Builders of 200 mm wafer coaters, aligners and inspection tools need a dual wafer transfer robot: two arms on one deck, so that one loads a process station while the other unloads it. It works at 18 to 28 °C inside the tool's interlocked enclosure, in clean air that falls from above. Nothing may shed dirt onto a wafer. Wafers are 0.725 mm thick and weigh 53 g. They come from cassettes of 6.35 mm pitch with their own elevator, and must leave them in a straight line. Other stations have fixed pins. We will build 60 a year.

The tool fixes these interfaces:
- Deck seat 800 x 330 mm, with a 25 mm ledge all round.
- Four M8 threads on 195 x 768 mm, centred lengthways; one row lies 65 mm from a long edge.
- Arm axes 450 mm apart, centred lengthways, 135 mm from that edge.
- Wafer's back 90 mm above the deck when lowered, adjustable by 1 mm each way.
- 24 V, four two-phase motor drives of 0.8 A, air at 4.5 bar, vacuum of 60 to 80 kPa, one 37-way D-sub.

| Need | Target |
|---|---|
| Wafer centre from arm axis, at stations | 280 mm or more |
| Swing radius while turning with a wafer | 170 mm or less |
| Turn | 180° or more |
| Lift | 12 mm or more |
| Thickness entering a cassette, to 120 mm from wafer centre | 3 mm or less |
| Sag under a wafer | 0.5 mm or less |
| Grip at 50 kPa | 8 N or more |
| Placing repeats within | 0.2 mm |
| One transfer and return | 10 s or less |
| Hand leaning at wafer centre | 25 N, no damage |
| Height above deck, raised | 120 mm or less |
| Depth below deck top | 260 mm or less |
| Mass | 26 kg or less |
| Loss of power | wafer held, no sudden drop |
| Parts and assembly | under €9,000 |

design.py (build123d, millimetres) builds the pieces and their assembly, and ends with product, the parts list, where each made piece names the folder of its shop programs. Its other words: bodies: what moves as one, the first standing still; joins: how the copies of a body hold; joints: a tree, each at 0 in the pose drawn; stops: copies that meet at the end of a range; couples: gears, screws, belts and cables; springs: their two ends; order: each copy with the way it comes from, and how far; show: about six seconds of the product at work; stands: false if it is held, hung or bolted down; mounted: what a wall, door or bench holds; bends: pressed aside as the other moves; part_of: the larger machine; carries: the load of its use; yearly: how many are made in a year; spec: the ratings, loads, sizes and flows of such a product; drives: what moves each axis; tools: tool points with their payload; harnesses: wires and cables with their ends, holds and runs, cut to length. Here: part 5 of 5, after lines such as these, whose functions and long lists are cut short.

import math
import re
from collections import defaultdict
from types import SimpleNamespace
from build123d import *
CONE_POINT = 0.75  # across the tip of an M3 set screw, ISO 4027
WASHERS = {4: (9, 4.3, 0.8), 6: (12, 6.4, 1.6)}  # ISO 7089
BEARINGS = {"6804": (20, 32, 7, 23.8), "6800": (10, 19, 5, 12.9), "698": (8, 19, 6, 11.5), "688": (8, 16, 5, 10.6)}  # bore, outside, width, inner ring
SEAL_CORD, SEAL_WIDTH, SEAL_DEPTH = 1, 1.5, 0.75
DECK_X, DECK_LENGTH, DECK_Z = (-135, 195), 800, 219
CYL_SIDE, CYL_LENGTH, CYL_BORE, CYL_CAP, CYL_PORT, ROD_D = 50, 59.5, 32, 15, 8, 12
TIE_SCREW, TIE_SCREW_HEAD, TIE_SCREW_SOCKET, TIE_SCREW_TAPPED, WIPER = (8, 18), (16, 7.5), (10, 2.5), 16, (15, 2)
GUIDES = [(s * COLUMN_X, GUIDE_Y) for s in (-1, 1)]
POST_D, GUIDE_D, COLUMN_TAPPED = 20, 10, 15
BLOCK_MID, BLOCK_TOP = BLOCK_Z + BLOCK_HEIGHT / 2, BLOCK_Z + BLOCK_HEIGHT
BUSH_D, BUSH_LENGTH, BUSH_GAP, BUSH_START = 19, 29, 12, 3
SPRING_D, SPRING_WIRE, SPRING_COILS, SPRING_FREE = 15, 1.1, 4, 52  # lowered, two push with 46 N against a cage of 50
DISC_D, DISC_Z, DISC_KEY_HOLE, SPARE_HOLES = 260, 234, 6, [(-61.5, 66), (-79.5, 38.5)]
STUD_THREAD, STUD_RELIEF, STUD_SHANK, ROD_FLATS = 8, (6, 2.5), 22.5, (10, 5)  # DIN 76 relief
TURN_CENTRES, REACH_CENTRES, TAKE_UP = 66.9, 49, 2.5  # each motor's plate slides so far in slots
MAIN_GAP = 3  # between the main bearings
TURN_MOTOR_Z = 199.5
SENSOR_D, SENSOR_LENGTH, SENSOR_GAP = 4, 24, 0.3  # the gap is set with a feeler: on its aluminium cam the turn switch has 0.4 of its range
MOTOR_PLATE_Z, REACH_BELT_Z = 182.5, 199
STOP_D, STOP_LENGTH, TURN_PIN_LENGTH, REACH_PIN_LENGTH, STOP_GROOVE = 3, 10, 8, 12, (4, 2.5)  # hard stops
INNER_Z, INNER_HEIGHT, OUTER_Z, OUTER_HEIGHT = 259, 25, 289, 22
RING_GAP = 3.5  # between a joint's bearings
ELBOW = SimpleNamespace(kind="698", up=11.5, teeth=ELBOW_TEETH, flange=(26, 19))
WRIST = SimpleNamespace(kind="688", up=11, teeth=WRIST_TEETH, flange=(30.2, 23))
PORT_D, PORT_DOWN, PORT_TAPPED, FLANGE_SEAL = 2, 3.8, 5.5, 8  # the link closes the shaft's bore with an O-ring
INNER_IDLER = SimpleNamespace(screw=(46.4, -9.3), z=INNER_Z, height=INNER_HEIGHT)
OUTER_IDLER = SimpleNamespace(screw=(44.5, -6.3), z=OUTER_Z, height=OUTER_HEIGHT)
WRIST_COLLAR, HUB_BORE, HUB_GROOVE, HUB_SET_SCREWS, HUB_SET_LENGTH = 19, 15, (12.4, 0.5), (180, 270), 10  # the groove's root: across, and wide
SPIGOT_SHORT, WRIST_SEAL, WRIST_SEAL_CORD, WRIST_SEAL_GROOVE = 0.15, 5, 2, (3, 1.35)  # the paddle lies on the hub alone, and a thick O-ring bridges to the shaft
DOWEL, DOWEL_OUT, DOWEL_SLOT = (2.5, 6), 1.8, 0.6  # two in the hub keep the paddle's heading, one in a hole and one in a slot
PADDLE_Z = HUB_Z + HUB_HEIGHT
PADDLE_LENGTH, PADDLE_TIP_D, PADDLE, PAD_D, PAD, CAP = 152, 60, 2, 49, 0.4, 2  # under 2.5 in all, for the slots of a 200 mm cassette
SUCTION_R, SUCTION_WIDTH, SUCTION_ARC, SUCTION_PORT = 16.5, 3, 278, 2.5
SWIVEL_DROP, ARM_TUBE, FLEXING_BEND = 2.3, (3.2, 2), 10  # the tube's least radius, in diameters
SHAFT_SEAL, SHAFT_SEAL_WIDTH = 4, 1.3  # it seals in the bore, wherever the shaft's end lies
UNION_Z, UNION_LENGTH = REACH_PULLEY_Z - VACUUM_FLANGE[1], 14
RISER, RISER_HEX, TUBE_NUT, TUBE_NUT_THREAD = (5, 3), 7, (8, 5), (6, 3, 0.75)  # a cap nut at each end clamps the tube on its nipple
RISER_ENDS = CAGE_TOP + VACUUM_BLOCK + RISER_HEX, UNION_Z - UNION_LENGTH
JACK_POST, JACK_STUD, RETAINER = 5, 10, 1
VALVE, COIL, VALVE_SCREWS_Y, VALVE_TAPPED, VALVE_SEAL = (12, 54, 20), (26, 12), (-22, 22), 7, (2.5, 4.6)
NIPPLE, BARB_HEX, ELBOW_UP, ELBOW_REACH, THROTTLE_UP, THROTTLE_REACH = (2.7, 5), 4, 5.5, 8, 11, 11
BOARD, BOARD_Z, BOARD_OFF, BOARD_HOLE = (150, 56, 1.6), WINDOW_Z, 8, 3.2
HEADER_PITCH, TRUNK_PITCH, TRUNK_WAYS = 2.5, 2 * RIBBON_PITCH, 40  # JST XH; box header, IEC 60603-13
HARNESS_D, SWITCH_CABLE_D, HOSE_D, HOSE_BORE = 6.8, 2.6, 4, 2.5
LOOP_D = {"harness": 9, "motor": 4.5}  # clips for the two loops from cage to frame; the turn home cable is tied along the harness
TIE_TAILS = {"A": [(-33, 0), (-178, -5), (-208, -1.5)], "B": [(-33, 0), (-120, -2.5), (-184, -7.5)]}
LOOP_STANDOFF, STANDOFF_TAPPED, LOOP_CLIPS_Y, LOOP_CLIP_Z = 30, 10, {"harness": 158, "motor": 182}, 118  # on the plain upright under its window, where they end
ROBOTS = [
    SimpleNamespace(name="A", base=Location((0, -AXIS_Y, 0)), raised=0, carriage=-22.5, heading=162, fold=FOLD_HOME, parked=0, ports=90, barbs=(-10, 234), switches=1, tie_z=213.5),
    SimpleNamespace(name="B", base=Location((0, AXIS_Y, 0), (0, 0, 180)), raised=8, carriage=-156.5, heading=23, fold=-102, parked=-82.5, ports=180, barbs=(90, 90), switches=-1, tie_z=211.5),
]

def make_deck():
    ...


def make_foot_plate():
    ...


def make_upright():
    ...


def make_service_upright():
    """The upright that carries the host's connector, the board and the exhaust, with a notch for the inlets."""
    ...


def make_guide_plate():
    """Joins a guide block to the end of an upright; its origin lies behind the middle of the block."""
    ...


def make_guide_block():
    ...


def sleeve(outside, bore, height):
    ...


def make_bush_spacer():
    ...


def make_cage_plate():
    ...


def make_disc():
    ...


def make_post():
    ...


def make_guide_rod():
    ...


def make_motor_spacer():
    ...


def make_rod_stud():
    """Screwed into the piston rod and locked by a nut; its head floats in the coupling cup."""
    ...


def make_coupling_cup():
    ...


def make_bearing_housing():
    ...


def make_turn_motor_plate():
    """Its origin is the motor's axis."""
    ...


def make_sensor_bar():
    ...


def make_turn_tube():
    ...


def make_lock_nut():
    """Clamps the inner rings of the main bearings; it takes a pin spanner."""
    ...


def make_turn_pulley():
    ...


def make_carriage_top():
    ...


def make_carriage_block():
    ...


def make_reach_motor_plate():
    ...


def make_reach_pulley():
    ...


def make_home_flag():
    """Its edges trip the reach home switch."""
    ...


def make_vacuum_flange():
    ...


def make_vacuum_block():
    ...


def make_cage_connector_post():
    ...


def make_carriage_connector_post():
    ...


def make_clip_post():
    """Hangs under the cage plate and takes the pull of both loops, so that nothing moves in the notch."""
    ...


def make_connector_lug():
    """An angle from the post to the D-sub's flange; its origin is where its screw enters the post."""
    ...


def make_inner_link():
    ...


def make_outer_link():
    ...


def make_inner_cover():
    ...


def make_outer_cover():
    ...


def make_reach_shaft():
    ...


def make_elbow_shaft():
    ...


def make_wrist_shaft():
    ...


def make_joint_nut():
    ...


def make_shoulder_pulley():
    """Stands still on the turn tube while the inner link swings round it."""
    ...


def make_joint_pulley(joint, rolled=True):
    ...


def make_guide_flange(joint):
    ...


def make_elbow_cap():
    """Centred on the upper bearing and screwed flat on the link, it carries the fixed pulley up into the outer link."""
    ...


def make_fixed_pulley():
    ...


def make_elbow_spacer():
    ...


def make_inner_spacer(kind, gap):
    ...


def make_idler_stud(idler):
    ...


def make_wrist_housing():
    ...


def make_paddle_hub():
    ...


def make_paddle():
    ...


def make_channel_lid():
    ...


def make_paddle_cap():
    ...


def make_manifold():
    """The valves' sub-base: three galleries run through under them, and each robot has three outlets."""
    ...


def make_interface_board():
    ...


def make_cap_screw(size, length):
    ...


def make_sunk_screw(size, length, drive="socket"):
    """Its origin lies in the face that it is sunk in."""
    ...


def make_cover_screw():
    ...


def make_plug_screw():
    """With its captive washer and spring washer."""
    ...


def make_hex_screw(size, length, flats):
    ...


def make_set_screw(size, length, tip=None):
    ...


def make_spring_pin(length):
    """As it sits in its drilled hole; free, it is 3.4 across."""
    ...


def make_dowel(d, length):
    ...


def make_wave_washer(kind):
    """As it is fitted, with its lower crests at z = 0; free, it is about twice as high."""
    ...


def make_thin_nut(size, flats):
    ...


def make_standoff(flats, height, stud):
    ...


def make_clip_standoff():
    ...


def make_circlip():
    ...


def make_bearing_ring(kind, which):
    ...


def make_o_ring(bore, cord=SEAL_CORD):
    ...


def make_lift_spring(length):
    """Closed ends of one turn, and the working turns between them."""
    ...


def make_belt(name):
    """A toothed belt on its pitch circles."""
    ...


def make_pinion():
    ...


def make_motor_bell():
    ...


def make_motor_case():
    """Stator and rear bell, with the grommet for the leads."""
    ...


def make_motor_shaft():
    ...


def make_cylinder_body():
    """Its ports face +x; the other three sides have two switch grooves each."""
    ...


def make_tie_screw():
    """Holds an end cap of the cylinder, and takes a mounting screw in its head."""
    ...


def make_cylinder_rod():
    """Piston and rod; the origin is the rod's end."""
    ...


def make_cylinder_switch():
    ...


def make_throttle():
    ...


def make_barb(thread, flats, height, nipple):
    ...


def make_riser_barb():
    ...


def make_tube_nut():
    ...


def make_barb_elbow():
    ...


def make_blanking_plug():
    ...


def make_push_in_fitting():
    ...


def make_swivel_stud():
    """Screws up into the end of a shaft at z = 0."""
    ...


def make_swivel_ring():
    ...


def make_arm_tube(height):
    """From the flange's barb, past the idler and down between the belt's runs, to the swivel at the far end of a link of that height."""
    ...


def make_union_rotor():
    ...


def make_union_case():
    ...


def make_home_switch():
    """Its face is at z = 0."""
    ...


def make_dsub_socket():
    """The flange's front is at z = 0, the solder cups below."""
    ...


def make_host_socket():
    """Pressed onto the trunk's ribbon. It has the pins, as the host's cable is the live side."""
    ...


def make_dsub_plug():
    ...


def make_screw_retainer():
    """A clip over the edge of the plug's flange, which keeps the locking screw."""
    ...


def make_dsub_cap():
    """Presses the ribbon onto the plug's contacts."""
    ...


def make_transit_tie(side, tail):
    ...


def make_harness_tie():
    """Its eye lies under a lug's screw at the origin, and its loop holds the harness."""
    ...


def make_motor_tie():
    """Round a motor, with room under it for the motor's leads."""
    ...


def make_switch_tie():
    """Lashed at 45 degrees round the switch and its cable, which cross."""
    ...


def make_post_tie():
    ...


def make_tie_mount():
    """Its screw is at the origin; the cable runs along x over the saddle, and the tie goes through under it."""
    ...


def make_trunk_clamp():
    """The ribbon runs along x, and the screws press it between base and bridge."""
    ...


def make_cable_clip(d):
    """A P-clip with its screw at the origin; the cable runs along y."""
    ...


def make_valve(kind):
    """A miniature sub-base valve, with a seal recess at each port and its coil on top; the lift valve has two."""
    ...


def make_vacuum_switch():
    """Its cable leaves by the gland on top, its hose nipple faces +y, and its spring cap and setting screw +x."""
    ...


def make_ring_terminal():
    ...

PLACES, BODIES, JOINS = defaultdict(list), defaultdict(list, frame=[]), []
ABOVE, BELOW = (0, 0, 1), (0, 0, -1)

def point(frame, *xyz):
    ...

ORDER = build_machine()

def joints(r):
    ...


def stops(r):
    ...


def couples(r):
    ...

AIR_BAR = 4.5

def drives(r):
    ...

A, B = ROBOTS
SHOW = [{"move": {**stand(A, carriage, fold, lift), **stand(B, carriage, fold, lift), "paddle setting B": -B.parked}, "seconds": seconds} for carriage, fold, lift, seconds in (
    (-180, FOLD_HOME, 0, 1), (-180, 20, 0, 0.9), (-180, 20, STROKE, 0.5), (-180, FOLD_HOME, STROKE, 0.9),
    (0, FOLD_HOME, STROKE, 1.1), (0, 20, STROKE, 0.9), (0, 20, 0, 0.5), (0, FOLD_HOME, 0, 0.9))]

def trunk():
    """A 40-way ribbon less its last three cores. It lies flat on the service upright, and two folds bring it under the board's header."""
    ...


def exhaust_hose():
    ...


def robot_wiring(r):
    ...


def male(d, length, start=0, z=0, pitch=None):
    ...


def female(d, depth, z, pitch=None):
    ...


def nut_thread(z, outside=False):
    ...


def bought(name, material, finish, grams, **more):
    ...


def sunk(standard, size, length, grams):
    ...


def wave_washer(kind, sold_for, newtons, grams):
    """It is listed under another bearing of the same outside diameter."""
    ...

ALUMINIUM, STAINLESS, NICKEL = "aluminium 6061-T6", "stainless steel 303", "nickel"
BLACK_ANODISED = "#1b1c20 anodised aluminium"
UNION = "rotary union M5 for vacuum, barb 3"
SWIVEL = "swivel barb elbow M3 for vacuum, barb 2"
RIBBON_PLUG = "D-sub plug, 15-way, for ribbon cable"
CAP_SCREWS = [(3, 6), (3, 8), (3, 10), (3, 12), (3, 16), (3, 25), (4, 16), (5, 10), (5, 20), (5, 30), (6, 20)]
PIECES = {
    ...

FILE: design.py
    "Barb M5": bought("barb fitting M5, for 4 mm tube", "brass", NICKEL, 2, threads=male(5, 3.5)),
    "Riser barb": bought("barb fitting M5, barb 3, for a cap nut", "brass", NICKEL, 4, threads=male(5, 3.5) + nut_thread(RISER_HEX, True)),
    "Tube nut": bought("cap nut M6 x 0.75 for 5 mm tube", "acetal (POM)", "light grey plastic", 0.2, threads=nut_thread(0)),
    "Barb elbow": bought("barb elbow M5, swivelling, for 4 mm tube", "brass", NICKEL, 2.5, threads=male(5, 3.5)),
    "Blanking plug": bought("blanking plug M5, with its sealing ring", "brass", NICKEL, 1.5, threads=male(5, 4)),
    "Union rotor": bought(UNION, STAINLESS, "stainless steel", 5, threads=male(5, 4, z=4)),
    "Union case": bought(UNION, "aluminium", BLACK_ANODISED, 5, threads=nut_thread(-UNION_LENGTH - TUBE_NUT_THREAD[1], True)),
    "Swivel stud": bought(SWIVEL, STAINLESS, "blackened steel", 0.5, threads=male(3, 3.5, z=3.5)),
    "Swivel ring": bought(SWIVEL, "acetal (POM)", "black plastic", 0.3),
    "Riser tube": bought("polyurethane tube 5 x 3", "TPU", "#d8d8c4 plastic", 0.5, flexible=True, tube=RISER[0]),
    "Inner link tube": bought("polyurethane tube 3.2 x 2, 71 long", "TPU", "black plastic", 0.4, flexible=True, tube=ARM_TUBE[0]),
    "Outer link tube": bought("polyurethane tube 3.2 x 2, 70 long", "TPU", "black plastic", 0.4, flexible=True, tube=ARM_TUBE[0]),
    "Shaft seal": {"bought": f"ORING {SHAFT_SEAL}x{SEAL_CORD}", "material": "rubber FKM"},
    "Flange seal": {"bought": f"ORING {FLANGE_SEAL}x{SEAL_CORD}", "material": "rubber FKM"},
    "Wrist seal": {"bought": f"ORING {WRIST_SEAL}x{WRIST_SEAL_CORD}", "material": "rubber FKM"},
    "Valve seal": {"bought": f"ORING {VALVE_SEAL[0]}x{SEAL_CORD}", "material": "rubber FKM"},
    **{f"Bearing {kind} {which} ring": {"bought": f"BEARING {kind}"} for kind in BEARINGS for which in ("inner", "outer")},
    "Turn wave washer": wave_washer("6804", "6201", 50, 0.74),
    "Elbow wave washer": wave_washer(ELBOW.kind, "626", 25, 0.17),
    "Wrist wave washer": wave_washer(WRIST.kind, "625", 20, 0.1),
    "Ball bush": bought("linear ball bush 10 x 19 x 29, standard, greased, with wipers, 372 N", "bearing steel", "ground steel", 30),
    "Circlip": bought("bore circlip DIN 472 19 x 1, groove 20 x 1.1", "spring steel", "blackened steel", 0.8, flexible=True),
    **{f"Lift spring {r.name}": bought(f"compression spring {SPRING_WIRE} x {SPRING_D + SPRING_WIRE}, free length {SPRING_FREE}, fitted {DISC_Z + r.raised - BLOCK_TOP}",
                                       "stainless spring steel 301", "stainless steel", 3) for r in ROBOTS},
    "Turn home switch": bought("inductive sensor, smooth barrel 4, 1.5 mm, PNP 24 V, with PUR cable 3 x 0.14", STAINLESS, "stainless steel", 3),
    "Reach home switch": bought("inductive sensor M4 x 0.5, 1 mm, PNP 24 V, with PUR cable 3 x 0.14", STAINLESS, "stainless steel", 3, threads=male(SENSOR_D, 16, pitch=0.5)),
    **{name: bought(f"slotted spring pin ISO 8752 {STOP_D} x {length}, heavy duty, 6.32 kN", "spring steel", "blackened steel", 0.3, flexible=True)
       for name, length in (("Stop pin", STOP_LENGTH), ("Turn pin", TURN_PIN_LENGTH))},
    "Reach stop pin": {"bought": f"ISO2338 {STOP_D}x{REACH_PIN_LENGTH}", "finish": "stainless steel"},
    "Paddle dowel": {"bought": f"ISO2338 {DOWEL[0]}x{DOWEL[1]}", "finish": "stainless steel"},
    "Switch nut": {"bought": "ISO4035 M4x0.5"},
    "Terminal nut": {"bought": "ISO4035 M3"},
    "Rod nut": {"bought": f"ISO4035 M{STUD_THREAD}"},
    **{f"Washer M{size}": {"bought": f"ISO7089 M{size}"} for size in WASHERS},
    "Ribbon socket": bought("D-sub socket, 15-way, solder cups", "steel", NICKEL, 9),
    "Host socket": bought("D-sub panel connector, 37 pins, for ribbon cable, with strain relief", "steel", NICKEL, 18),
    "Ribbon plug": bought(RIBBON_PLUG, "steel", NICKEL, 8),
    "Ribbon plug cap": bought(RIBBON_PLUG, "PBT-GF30 V0", "light grey plastic", 2),
    "Jack post": bought(f"D-sub jack post M3 x {JACK_POST} + {JACK_STUD}", "brass", "brass", 1, threads=male(3, JACK_STUD) + female(3, JACK_POST - 1, JACK_POST)),
    "Screw retainer": bought("D-sub retaining clip for a locking screw", "brass", "brass", 0.7),
    "Board standoff": bought("male-female hexagon standoff M3 x 8 + 6", "brass", NICKEL, 2, threads=male(3, 6) + female(3, BOARD_OFF - 1, BOARD_OFF)),
    "Ring terminal": bought("insulated ring terminal M3, red, for AWG22 to 16", "copper", "red plastic", 0.6),
    **{f"Cable clip {d}": bought(f"nylon P-clip for {d} mm cable, M3", "PA6", "#d9dad2 plastic", 0.5) for d in (HOSE_D, *LOOP_D.values())},
    "Clip standoff": bought(f"female-female hexagon standoff M3 x {LOOP_STANDOFF}", "brass", NICKEL, 5.5,
                            threads=female(3, STANDOFF_TAPPED, STANDOFF_TAPPED) + female(3, STANDOFF_TAPPED, LOOP_STANDOFF)),
    "Tie mount": bought("screw-fixed cable tie mount, nylon, M3, for ties to 3.6", "PA6", "#d9dad2 plastic", 0.5),
    "Trunk clamp": bought(f"flat cable clamp for {TRUNK_WAYS}-way ribbon, nylon, two M3", "PA6", "#d9dad2 plastic", 2.4),
    **{name: bought("cable tie 3.6 x 200, nylon", "PA6", "#d9dad2 plastic", 1, flexible=True) for name in ("Motor tie", "Reach motor tie")},
    "Harness tie": bought("cable tie 3.6 x 100 with mounting eye, nylon", "PA6", "#d9dad2 plastic", 0.4, flexible=True),
    **{name: bought("cable tie 2.5 x 100, nylon", "PA6", "#d9dad2 plastic", 0.2, flexible=True) for name in ("Switch tie", "Post tie")},
    "Transit tie A": bought("cable tie 4.8 x 300, nylon", "PA6", "#d9dad2 plastic", 2, flexible=True),
    "Transit tie B": bought("cable tie 4.8 x 280, nylon", "PA6", "#d9dad2 plastic", 2, flexible=True),
    "Countersunk screw M5x25": sunk("countersunk socket screw DIN 7991", 5, 25, 4),
    "Countersunk screw M6x16": sunk("countersunk socket screw DIN 7991", 6, 16, 4),
    "Countersunk screw M6x25": sunk("countersunk socket screw DIN 7991", 6, 25, 6),
    **{f"Countersunk screw M4x{length}": {"bought": f"ISO10642 M4x{length}", "finish": "stainless steel"} for length in (12, 20)},
    **{f"Slotted screw M3x{length}": sunk("slotted countersunk screw DIN 963", 3, length, 0.5) for length in (8, 10)},
    "Cross screw M3x12": sunk("cross-recessed countersunk screw DIN 965", 3, 12, 0.7),
    "Cross screw M3x20": sunk("cross-recessed countersunk screw DIN 965", 3, 20, 1),
    "Cover screw M2x6": bought("slotted cheese head screw ISO 1207 M2 x 6, A2", STAINLESS, "stainless steel", 0.25, threads=male(2, 6)),
    "Plug screw M3x6": bought("slotted D-sub locking screw M3 x 6", "brass", "brass", 0.5, threads=male(3, 6)),
    "Hex screw M4x12": {"bought": "ISO4017 M4x12", "finish": "stainless steel"},
    **{f"Cap screw M{d}x{length}": {"bought": f"ISO4762 M{d}x{length}", "finish": "stainless steel"} for d, length in CAP_SCREWS},

    **{f"Set screw M{d}x{length}": {"bought": f"ISO4026 M{d}x{length}", "finish": "stainless steel"} for d, length in ((3, 4), (3, 6), (4, 10))},
    "Cone set screw M3x10": bought(f"socket set screw with cone point ISO 4027 M3 x {HUB_SET_LENGTH}, A2", STAINLESS, "stainless steel", 0.4,
                                   threads=male(3, HUB_SET_LENGTH - (3 - CONE_POINT) / 2)),
}


def copies(piece, shape):
    return [place * shape for place in PLACES[piece]]


if __name__ == "__main__":
    assembly = Compound(children=[
        *copies("Deck", make_deck()),  # Deck
        *copies("Foot plate", make_foot_plate()),  # Foot plate
        *copies("Upright", make_upright()),  # Upright
        *copies("Service upright", make_service_upright()),  # Service upright
        *copies("Cage plate", make_cage_plate()),  # Cage plate
        *copies("Post", make_post()),  # Post
        *copies("Manifold", make_manifold()),  # Manifold
        *copies("Guide plate", make_guide_plate()),  # Guide plate
        *copies("Guide block", make_guide_block()),  # Guide block
        *copies("Bush spacer", make_bush_spacer()),  # Bush spacer
        *copies("Coupling cup", make_coupling_cup()),  # Coupling cup
        *copies("Disc", make_disc()),  # Disc
        *copies("Motor spacer", make_motor_spacer()),  # Motor spacer
        *copies("Turn motor plate", make_turn_motor_plate()),  # Turn motor plate
        *copies("Sensor bar", make_sensor_bar()),  # Sensor bar
        *copies("Turn pulley", make_turn_pulley()),  # Turn pulley
        *copies("Carriage top", make_carriage_top()),  # Carriage top
        *copies("Carriage block", make_carriage_block()),  # Carriage block
        *copies("Reach motor plate", make_reach_motor_plate()),  # Reach motor plate
        *copies("Reach pulley", make_reach_pulley()),  # Reach pulley
        *copies("Vacuum flange", make_vacuum_flange()),  # Vacuum flange
        *copies("Vacuum block", make_vacuum_block()),  # Vacuum block
        *copies("Cage connector post", make_cage_connector_post()),  # Cage connector post
        *copies("Carriage connector post", make_carriage_connector_post()),  # Carriage connector post
        *copies("Clip post", make_clip_post()),  # Clip post
        *copies("Connector lug", make_connector_lug()),  # Connector lug
        *copies("Elbow pulley", make_joint_pulley(ELBOW)),  # Elbow pulley
        *copies("Wrist pulley", make_joint_pulley(WRIST)),  # Wrist pulley
        *copies("Elbow pulley flange", make_guide_flange(ELBOW)),  # Elbow pulley flange
        *copies("Wrist pulley flange", make_guide_flange(WRIST)),  # Wrist pulley flange
        *copies("Elbow cap", make_elbow_cap()),  # Elbow cap
        *copies("Elbow spacer", make_elbow_spacer()),  # Elbow spacer
        *copies("Guide rod", make_guide_rod()),  # Guide rod
        *copies("Bearing housing", make_bearing_housing()),  # Bearing housing
        *copies("Reach shaft", make_reach_shaft()),  # Reach shaft
        *copies("Elbow shaft", make_elbow_shaft()),  # Elbow shaft
        *copies("Wrist shaft", make_wrist_shaft()),  # Wrist shaft
        *copies("Shoulder pulley", make_shoulder_pulley()),  # Shoulder pulley
        *copies("Fixed pulley", make_fixed_pulley()),  # Fixed pulley
        *copies("Idler stud", make_idler_stud(OUTER_IDLER)),  # Idler stud
        *copies("Inner idler stud", make_idler_stud(INNER_IDLER)),  # Inner idler stud
        *copies("Wrist housing", make_wrist_housing()),  # Wrist housing
        *copies("Paddle hub", make_paddle_hub()),  # Paddle hub
        *copies("Rod stud", make_rod_stud()),  # Rod stud
        *copies("Turn tube", make_turn_tube()),  # Turn tube
        *copies("Lock nut", make_lock_nut()),  # Lock nut
        *copies("Inner link", make_inner_link()),  # Inner link
        *copies("Outer link", make_outer_link()),  # Outer link
        *copies("Paddle", make_paddle()),  # Paddle
        *copies("Paddle cap", make_paddle_cap()),  # Paddle cap
        *copies("Inner cover", make_inner_cover()),  # Inner cover
        *copies("Outer cover", make_outer_cover()),  # Outer cover
        *copies("Channel lid", make_channel_lid()),  # Channel lid
        *copies("Interface board", make_interface_board()),  # Interface board
        *copies("Joint spacer", make_inner_spacer(WRIST.kind, RING_GAP)),  # Joint spacer
        *copies("Turn spacer", make_inner_spacer("6804", MAIN_GAP)),  # Turn spacer
        *copies("Joint nut", make_joint_nut()),  # Joint nut
        *copies("Home flag", make_home_flag()),  # Home flag
        *copies("Turn motor bell", make_motor_bell()),  # Turn motor bell
        *copies("Reach motor bell", make_motor_bell()),  # Reach motor bell
        *copies("Stepper case", make_motor_case()),  # Stepper case
        *copies("Stepper shaft", make_motor_shaft()),  # Stepper shaft
        *copies("Pinion", make_pinion()),  # Pinion
        *copies("Turn belt", make_belt("Turn")),  # Turn belt
        *copies("Reach belt", make_belt("Reach")),  # Reach belt
        *copies("Inner belt", make_belt("Inner")),  # Inner belt
        *copies("Outer belt", make_belt("Outer")),  # Outer belt
        *copies("Cylinder body", make_cylinder_body()),  # Cylinder body
        *copies("Cylinder rod", make_cylinder_rod()),  # Cylinder rod
        *copies("Cylinder wiper", sleeve(WIPER[0], ROD_D + 0.1, WIPER[1] + 0.4)),  # Cylinder wiper
        *copies("Cylinder tie screw", make_tie_screw()),  # Cylinder tie screw
        *copies("Cylinder switch", make_cylinder_switch()),  # Cylinder switch
        *copies("Throttle", make_throttle()),  # Throttle
        *copies("Lift valve", make_valve("lift")),  # Lift valve
        *copies("Grip valve", make_valve("grip")),  # Grip valve
        *copies("Vacuum switch", make_vacuum_switch()),  # Vacuum switch
        *copies("Inlet fitting", make_push_in_fitting()),  # Inlet fitting
        *copies("Barb M3", make_barb(3, 4.5, 3, ARM_TUBE[1])),  # Barb M3
        *copies("Barb M5", make_barb(5, 7, BARB_HEX, NIPPLE[0])),  # Barb M5
        *copies("Riser barb", make_riser_barb()),  # Riser barb
        *copies("Tube nut", make_tube_nut()),  # Tube nut
        *copies("Barb elbow", make_barb_elbow()),  # Barb elbow
        *copies("Blanking plug", make_blanking_plug()),  # Blanking plug
        *copies("Union rotor", make_union_rotor()),  # Union rotor
        *copies("Union case", make_union_case()),  # Union case
        *copies("Swivel stud", make_swivel_stud()),  # Swivel stud
        *copies("Swivel ring", make_swivel_ring()),  # Swivel ring
        *copies("Riser tube", sleeve(*RISER, RISER_ENDS[1] - RISER_ENDS[0] - 2 * TUBE_NUT_THREAD[1])),  # Riser tube
        *copies("Inner link tube", make_arm_tube(INNER_HEIGHT)),  # Inner link tube
        *copies("Outer link tube", make_arm_tube(OUTER_HEIGHT)),  # Outer link tube
        *copies("Shaft seal", make_o_ring(SHAFT_SEAL)),  # Shaft seal
        *copies("Flange seal", make_o_ring(FLANGE_SEAL)),  # Flange seal
        *copies("Wrist seal", make_o_ring(WRIST_SEAL, WRIST_SEAL_CORD)),  # Wrist seal
        *copies("Valve seal", make_o_ring(VALVE_SEAL[0])),  # Valve seal
        *copies("Bearing 6804 inner ring", make_bearing_ring("6804", "inner")),  # Bearing 6804 inner ring
        *copies("Bearing 6804 outer ring", make_bearing_ring("6804", "outer")),  # Bearing 6804 outer ring
        *copies("Bearing 6800 inner ring", make_bearing_ring("6800", "inner")),  # Bearing 6800 inner ring
        *copies("Bearing 6800 outer ring", make_bearing_ring("6800", "outer")),  # Bearing 6800 outer ring
        *copies("Bearing 688 inner ring", make_bearing_ring("688", "inner")),  # Bearing 688 inner ring
        *copies("Bearing 688 outer ring", make_bearing_ring("688", "outer")),  # Bearing 688 outer ring
        *copies("Bearing 698 inner ring", make_bearing_ring("698", "inner")),  # Bearing 698 inner ring
        *copies("Bearing 698 outer ring", make_bearing_ring("698", "outer")),  # Bearing 698 outer ring
        *copies("Turn wave washer", make_wave_washer("6804")),  # Turn wave washer
        *copies("Elbow wave washer", make_wave_washer(ELBOW.kind)),  # Elbow wave washer
        *copies("Wrist wave washer", make_wave_washer(WRIST.kind)),  # Wrist wave washer
        *copies("Ball bush", sleeve(BUSH_D - 0.01, GUIDE_D + 0.04, BUSH_LENGTH)),  # Ball bush
        *copies("Circlip", make_circlip()),  # Circlip
        *copies("Lift spring A", make_lift_spring(DISC_Z + ROBOTS[0].raised - BLOCK_TOP)),  # Lift spring A
        *copies("Lift spring B", make_lift_spring(DISC_Z + ROBOTS[1].raised - BLOCK_TOP)),  # Lift spring B
        *copies("Turn home switch", make_home_switch()),  # Turn home switch
        *copies("Reach home switch", make_home_switch()),  # Reach home switch
        *copies("Stop pin", make_spring_pin(STOP_LENGTH)),  # Stop pin
        *copies("Turn pin", make_spring_pin(TURN_PIN_LENGTH)),  # Turn pin
        *copies("Reach stop pin", make_dowel(STOP_D, REACH_PIN_LENGTH)),  # Reach stop pin
        *copies("Paddle dowel", make_dowel(*DOWEL)),  # Paddle dowel
        *copies("Switch nut", make_thin_nut(4, 7)),  # Switch nut
        *copies("Terminal nut", make_thin_nut(3, 5.5)),  # Terminal nut
        *copies("Rod nut", make_thin_nut(STUD_THREAD, 13)),  # Rod nut
        *copies("Washer M4", sleeve(*WASHERS[4])),  # Washer M4
        *copies("Washer M6", sleeve(*WASHERS[6])),  # Washer M6
        *copies("Ribbon socket", make_dsub_socket()),  # Ribbon socket
        *copies("Host socket", make_host_socket()),  # Host socket
        *copies("Ribbon plug", make_dsub_plug()),  # Ribbon plug
        *copies("Ribbon plug cap", make_dsub_cap()),  # Ribbon plug cap
        *copies("Jack post", make_standoff(4.75, JACK_POST, JACK_STUD)),  # Jack post
        *copies("Screw retainer", make_screw_retainer()),  # Screw retainer
        *copies("Board standoff", make_standoff(5.5, BOARD_OFF, 6)),  # Board standoff
        *copies("Ring terminal", make_ring_terminal()),  # Ring terminal
        *copies("Cable clip 4", make_cable_clip(HOSE_D)),  # Cable clip 4
        *copies("Cable clip 4.5", make_cable_clip(LOOP_D["motor"])),  # Cable clip 4.5
        *copies("Cable clip 9", make_cable_clip(LOOP_D["harness"])),  # Cable clip 9
        *copies("Clip standoff", make_clip_standoff()),  # Clip standoff
        *copies("Tie mount", make_tie_mount()),  # Tie mount
        *copies("Trunk clamp", make_trunk_clamp()),  # Trunk clamp
        *copies("Motor tie", make_motor_tie()),  # Motor tie
        *copies("Reach motor tie", make_motor_tie()),  # Reach motor tie
        *copies("Harness tie", make_harness_tie()),  # Harness tie
        *copies("Switch tie", make_switch_tie()),  # Switch tie
        *copies("Post tie", make_post_tie()),  # Post tie
        *copies("Transit tie A", make_transit_tie(-1, TIE_TAILS["A"])),  # Transit tie A
        *copies("Transit tie B", make_transit_tie(1, TIE_TAILS["B"])),  # Transit tie B
        *copies("Countersunk screw M5x25", make_sunk_screw(5, 25)),  # Countersunk screw M5x25
        *copies("Countersunk screw M6x16", make_sunk_screw(6, 16)),  # Countersunk screw M6x16
        *copies("Countersunk screw M6x25", make_sunk_screw(6, 25)),  # Countersunk screw M6x25
        *copies("Countersunk screw M4x12", make_sunk_screw(4, 12)),  # Countersunk screw M4x12
        *copies("Countersunk screw M4x20", make_sunk_screw(4, 20)),  # Countersunk screw M4x20
        *copies("Slotted screw M3x8", make_sunk_screw(3, 8, "slot")),  # Slotted screw M3x8
        *copies("Slotted screw M3x10", make_sunk_screw(3, 10, "slot")),  # Slotted screw M3x10
        *copies("Cross screw M3x12", make_sunk_screw(3, 12, "cross")),  # Cross screw M3x12
        *copies("Cross screw M3x20", make_sunk_screw(3, 20, "cross")),  # Cross screw M3x20
        *copies("Cover screw M2x6", make_cover_screw()),  # Cover screw M2x6
        *copies("Plug screw M3x6", make_plug_screw()),  # Plug screw M3x6
        *copies("Hex screw M4x12", make_hex_screw(4, 12, 7)),  # Hex screw M4x12
        *copies("Cap screw M3x6", make_cap_screw(3, 6)),  # Cap screw M3x6
        *copies("Cap screw M3x8", make_cap_screw(3, 8)),  # Cap screw M3x8
        *copies("Cap screw M3x10", make_cap_screw(3, 10)),  # Cap screw M3x10
        *copies("Cap screw M3x12", make_cap_screw(3, 12)),  # Cap screw M3x12
        *copies("Cap screw M3x16", make_cap_screw(3, 16)),  # Cap screw M3x16
        *copies("Cap screw M3x25", make_cap_screw(3, 25)),  # Cap screw M3x25
        *copies("Cap screw M4x16", make_cap_screw(4, 16)),  # Cap screw M4x16
        *copies("Cap screw M5x10", make_cap_screw(5, 10)),  # Cap screw M5x10
        *copies("Cap screw M5x20", make_cap_screw(5, 20)),  # Cap screw M5x20
        *copies("Cap screw M5x30", make_cap_screw(5, 30)),  # Cap screw M5x30
        *copies("Cap screw M6x20", make_cap_screw(6, 20)),  # Cap screw M6x20
        *copies("Set screw M3x4", make_set_screw(3, 4)),  # Set screw M3x4
        *copies("Set screw M3x6", make_set_screw(3, 6)),  # Set screw M3x6
        *copies("Set screw M4x10", make_set_screw(4, 10)),  # Set screw M4x10
        *copies("Cone set screw M3x10", make_set_screw(3, HUB_SET_LENGTH, CONE_POINT)),  # Cone set screw M3x10
    ])

product = {
    "name": "Dual 200 mm wafer transfer robot",
    "yearly": 60,
    "part_of": "wafer processing tool",
    "stands": False,
    "mounted": ["Deck-1"],
    "pieces": PIECES,
    "bodies": BODIES,
    "joins": JOINS,
    "joints": [joint for r in ROBOTS for joint in joints(r)],
    "stops": [stop for r in ROBOTS for stop in stops(r)],
    "couples": [couple for r in ROBOTS for couple in couples(r)],
    "drives": [drive for r in ROBOTS for drive in drives(r)],
    "tools": [{"on": r.paddle, "at": point(r.paddle_at, PADDLE_LENGTH, 0, PADDLE_Z + PADDLE + PAD), "payload_kg": 0.1} for r in ROBOTS],
    "springs": [{"copy": copy, "from": ["frame", point(r.base, *at, BLOCK_TOP)], "to": [r.cage, point(r.cage_at, *at, DISC_Z)]} for r in ROBOTS for copy, at in zip(r.springs, GUIDES)],
    "carries": [{"on": [r.paddle], "newtons": 1} for r in ROBOTS],
    "bends": [[r.tie, "Deck-1"] for r in ROBOTS],
    "harnesses": [trunk(), exhaust_hose(), *(harness for r in ROBOTS for harness in robot_wiring(r))],
    "order": ORDER,
    "show": SHOW,
    "spec": {
        "size": [DECK_X[1] - DECK_X[0], DECK_LENGTH, None],
        "grams": 23000,
        "wafer": 200, "volts": 24, "watts": 60, "bar": AIR_BAR, "range_c": [18, 28],
        "mates": [[r.paddle, "end effector 200", point(r.paddle_at, PADDLE_LENGTH, 0, PADDLE_Z + PADDLE + PAD), ABOVE] for r in ROBOTS] + [
            ["Turn motor plate-1", "NEMA 23 mount", point(A.cage_at, 0, TURN_CENTRES, TURN_MOTOR_Z), BELOW],
            ["Reach motor plate-1", "NEMA 23 mount", point(A.carriage_at, REACH_CENTRES, 0, MOTOR_PLATE_Z), BELOW]],
        # The vacuum from the block on; the hoses before it, and those of the air, stand under "harnesses"
        "flows": [{"of": "vacuum", "bar": 0.8, "bore": 0.8, "in": point(r.elbows[0], ELBOW_REACH, 0, ELBOW_UP),
                   "out": point(r.paddle_at, PADDLE_LENGTH - SUCTION_R, 0, PADDLE_Z + PADDLE - 0.3)} for r in ROBOTS],
    },
}
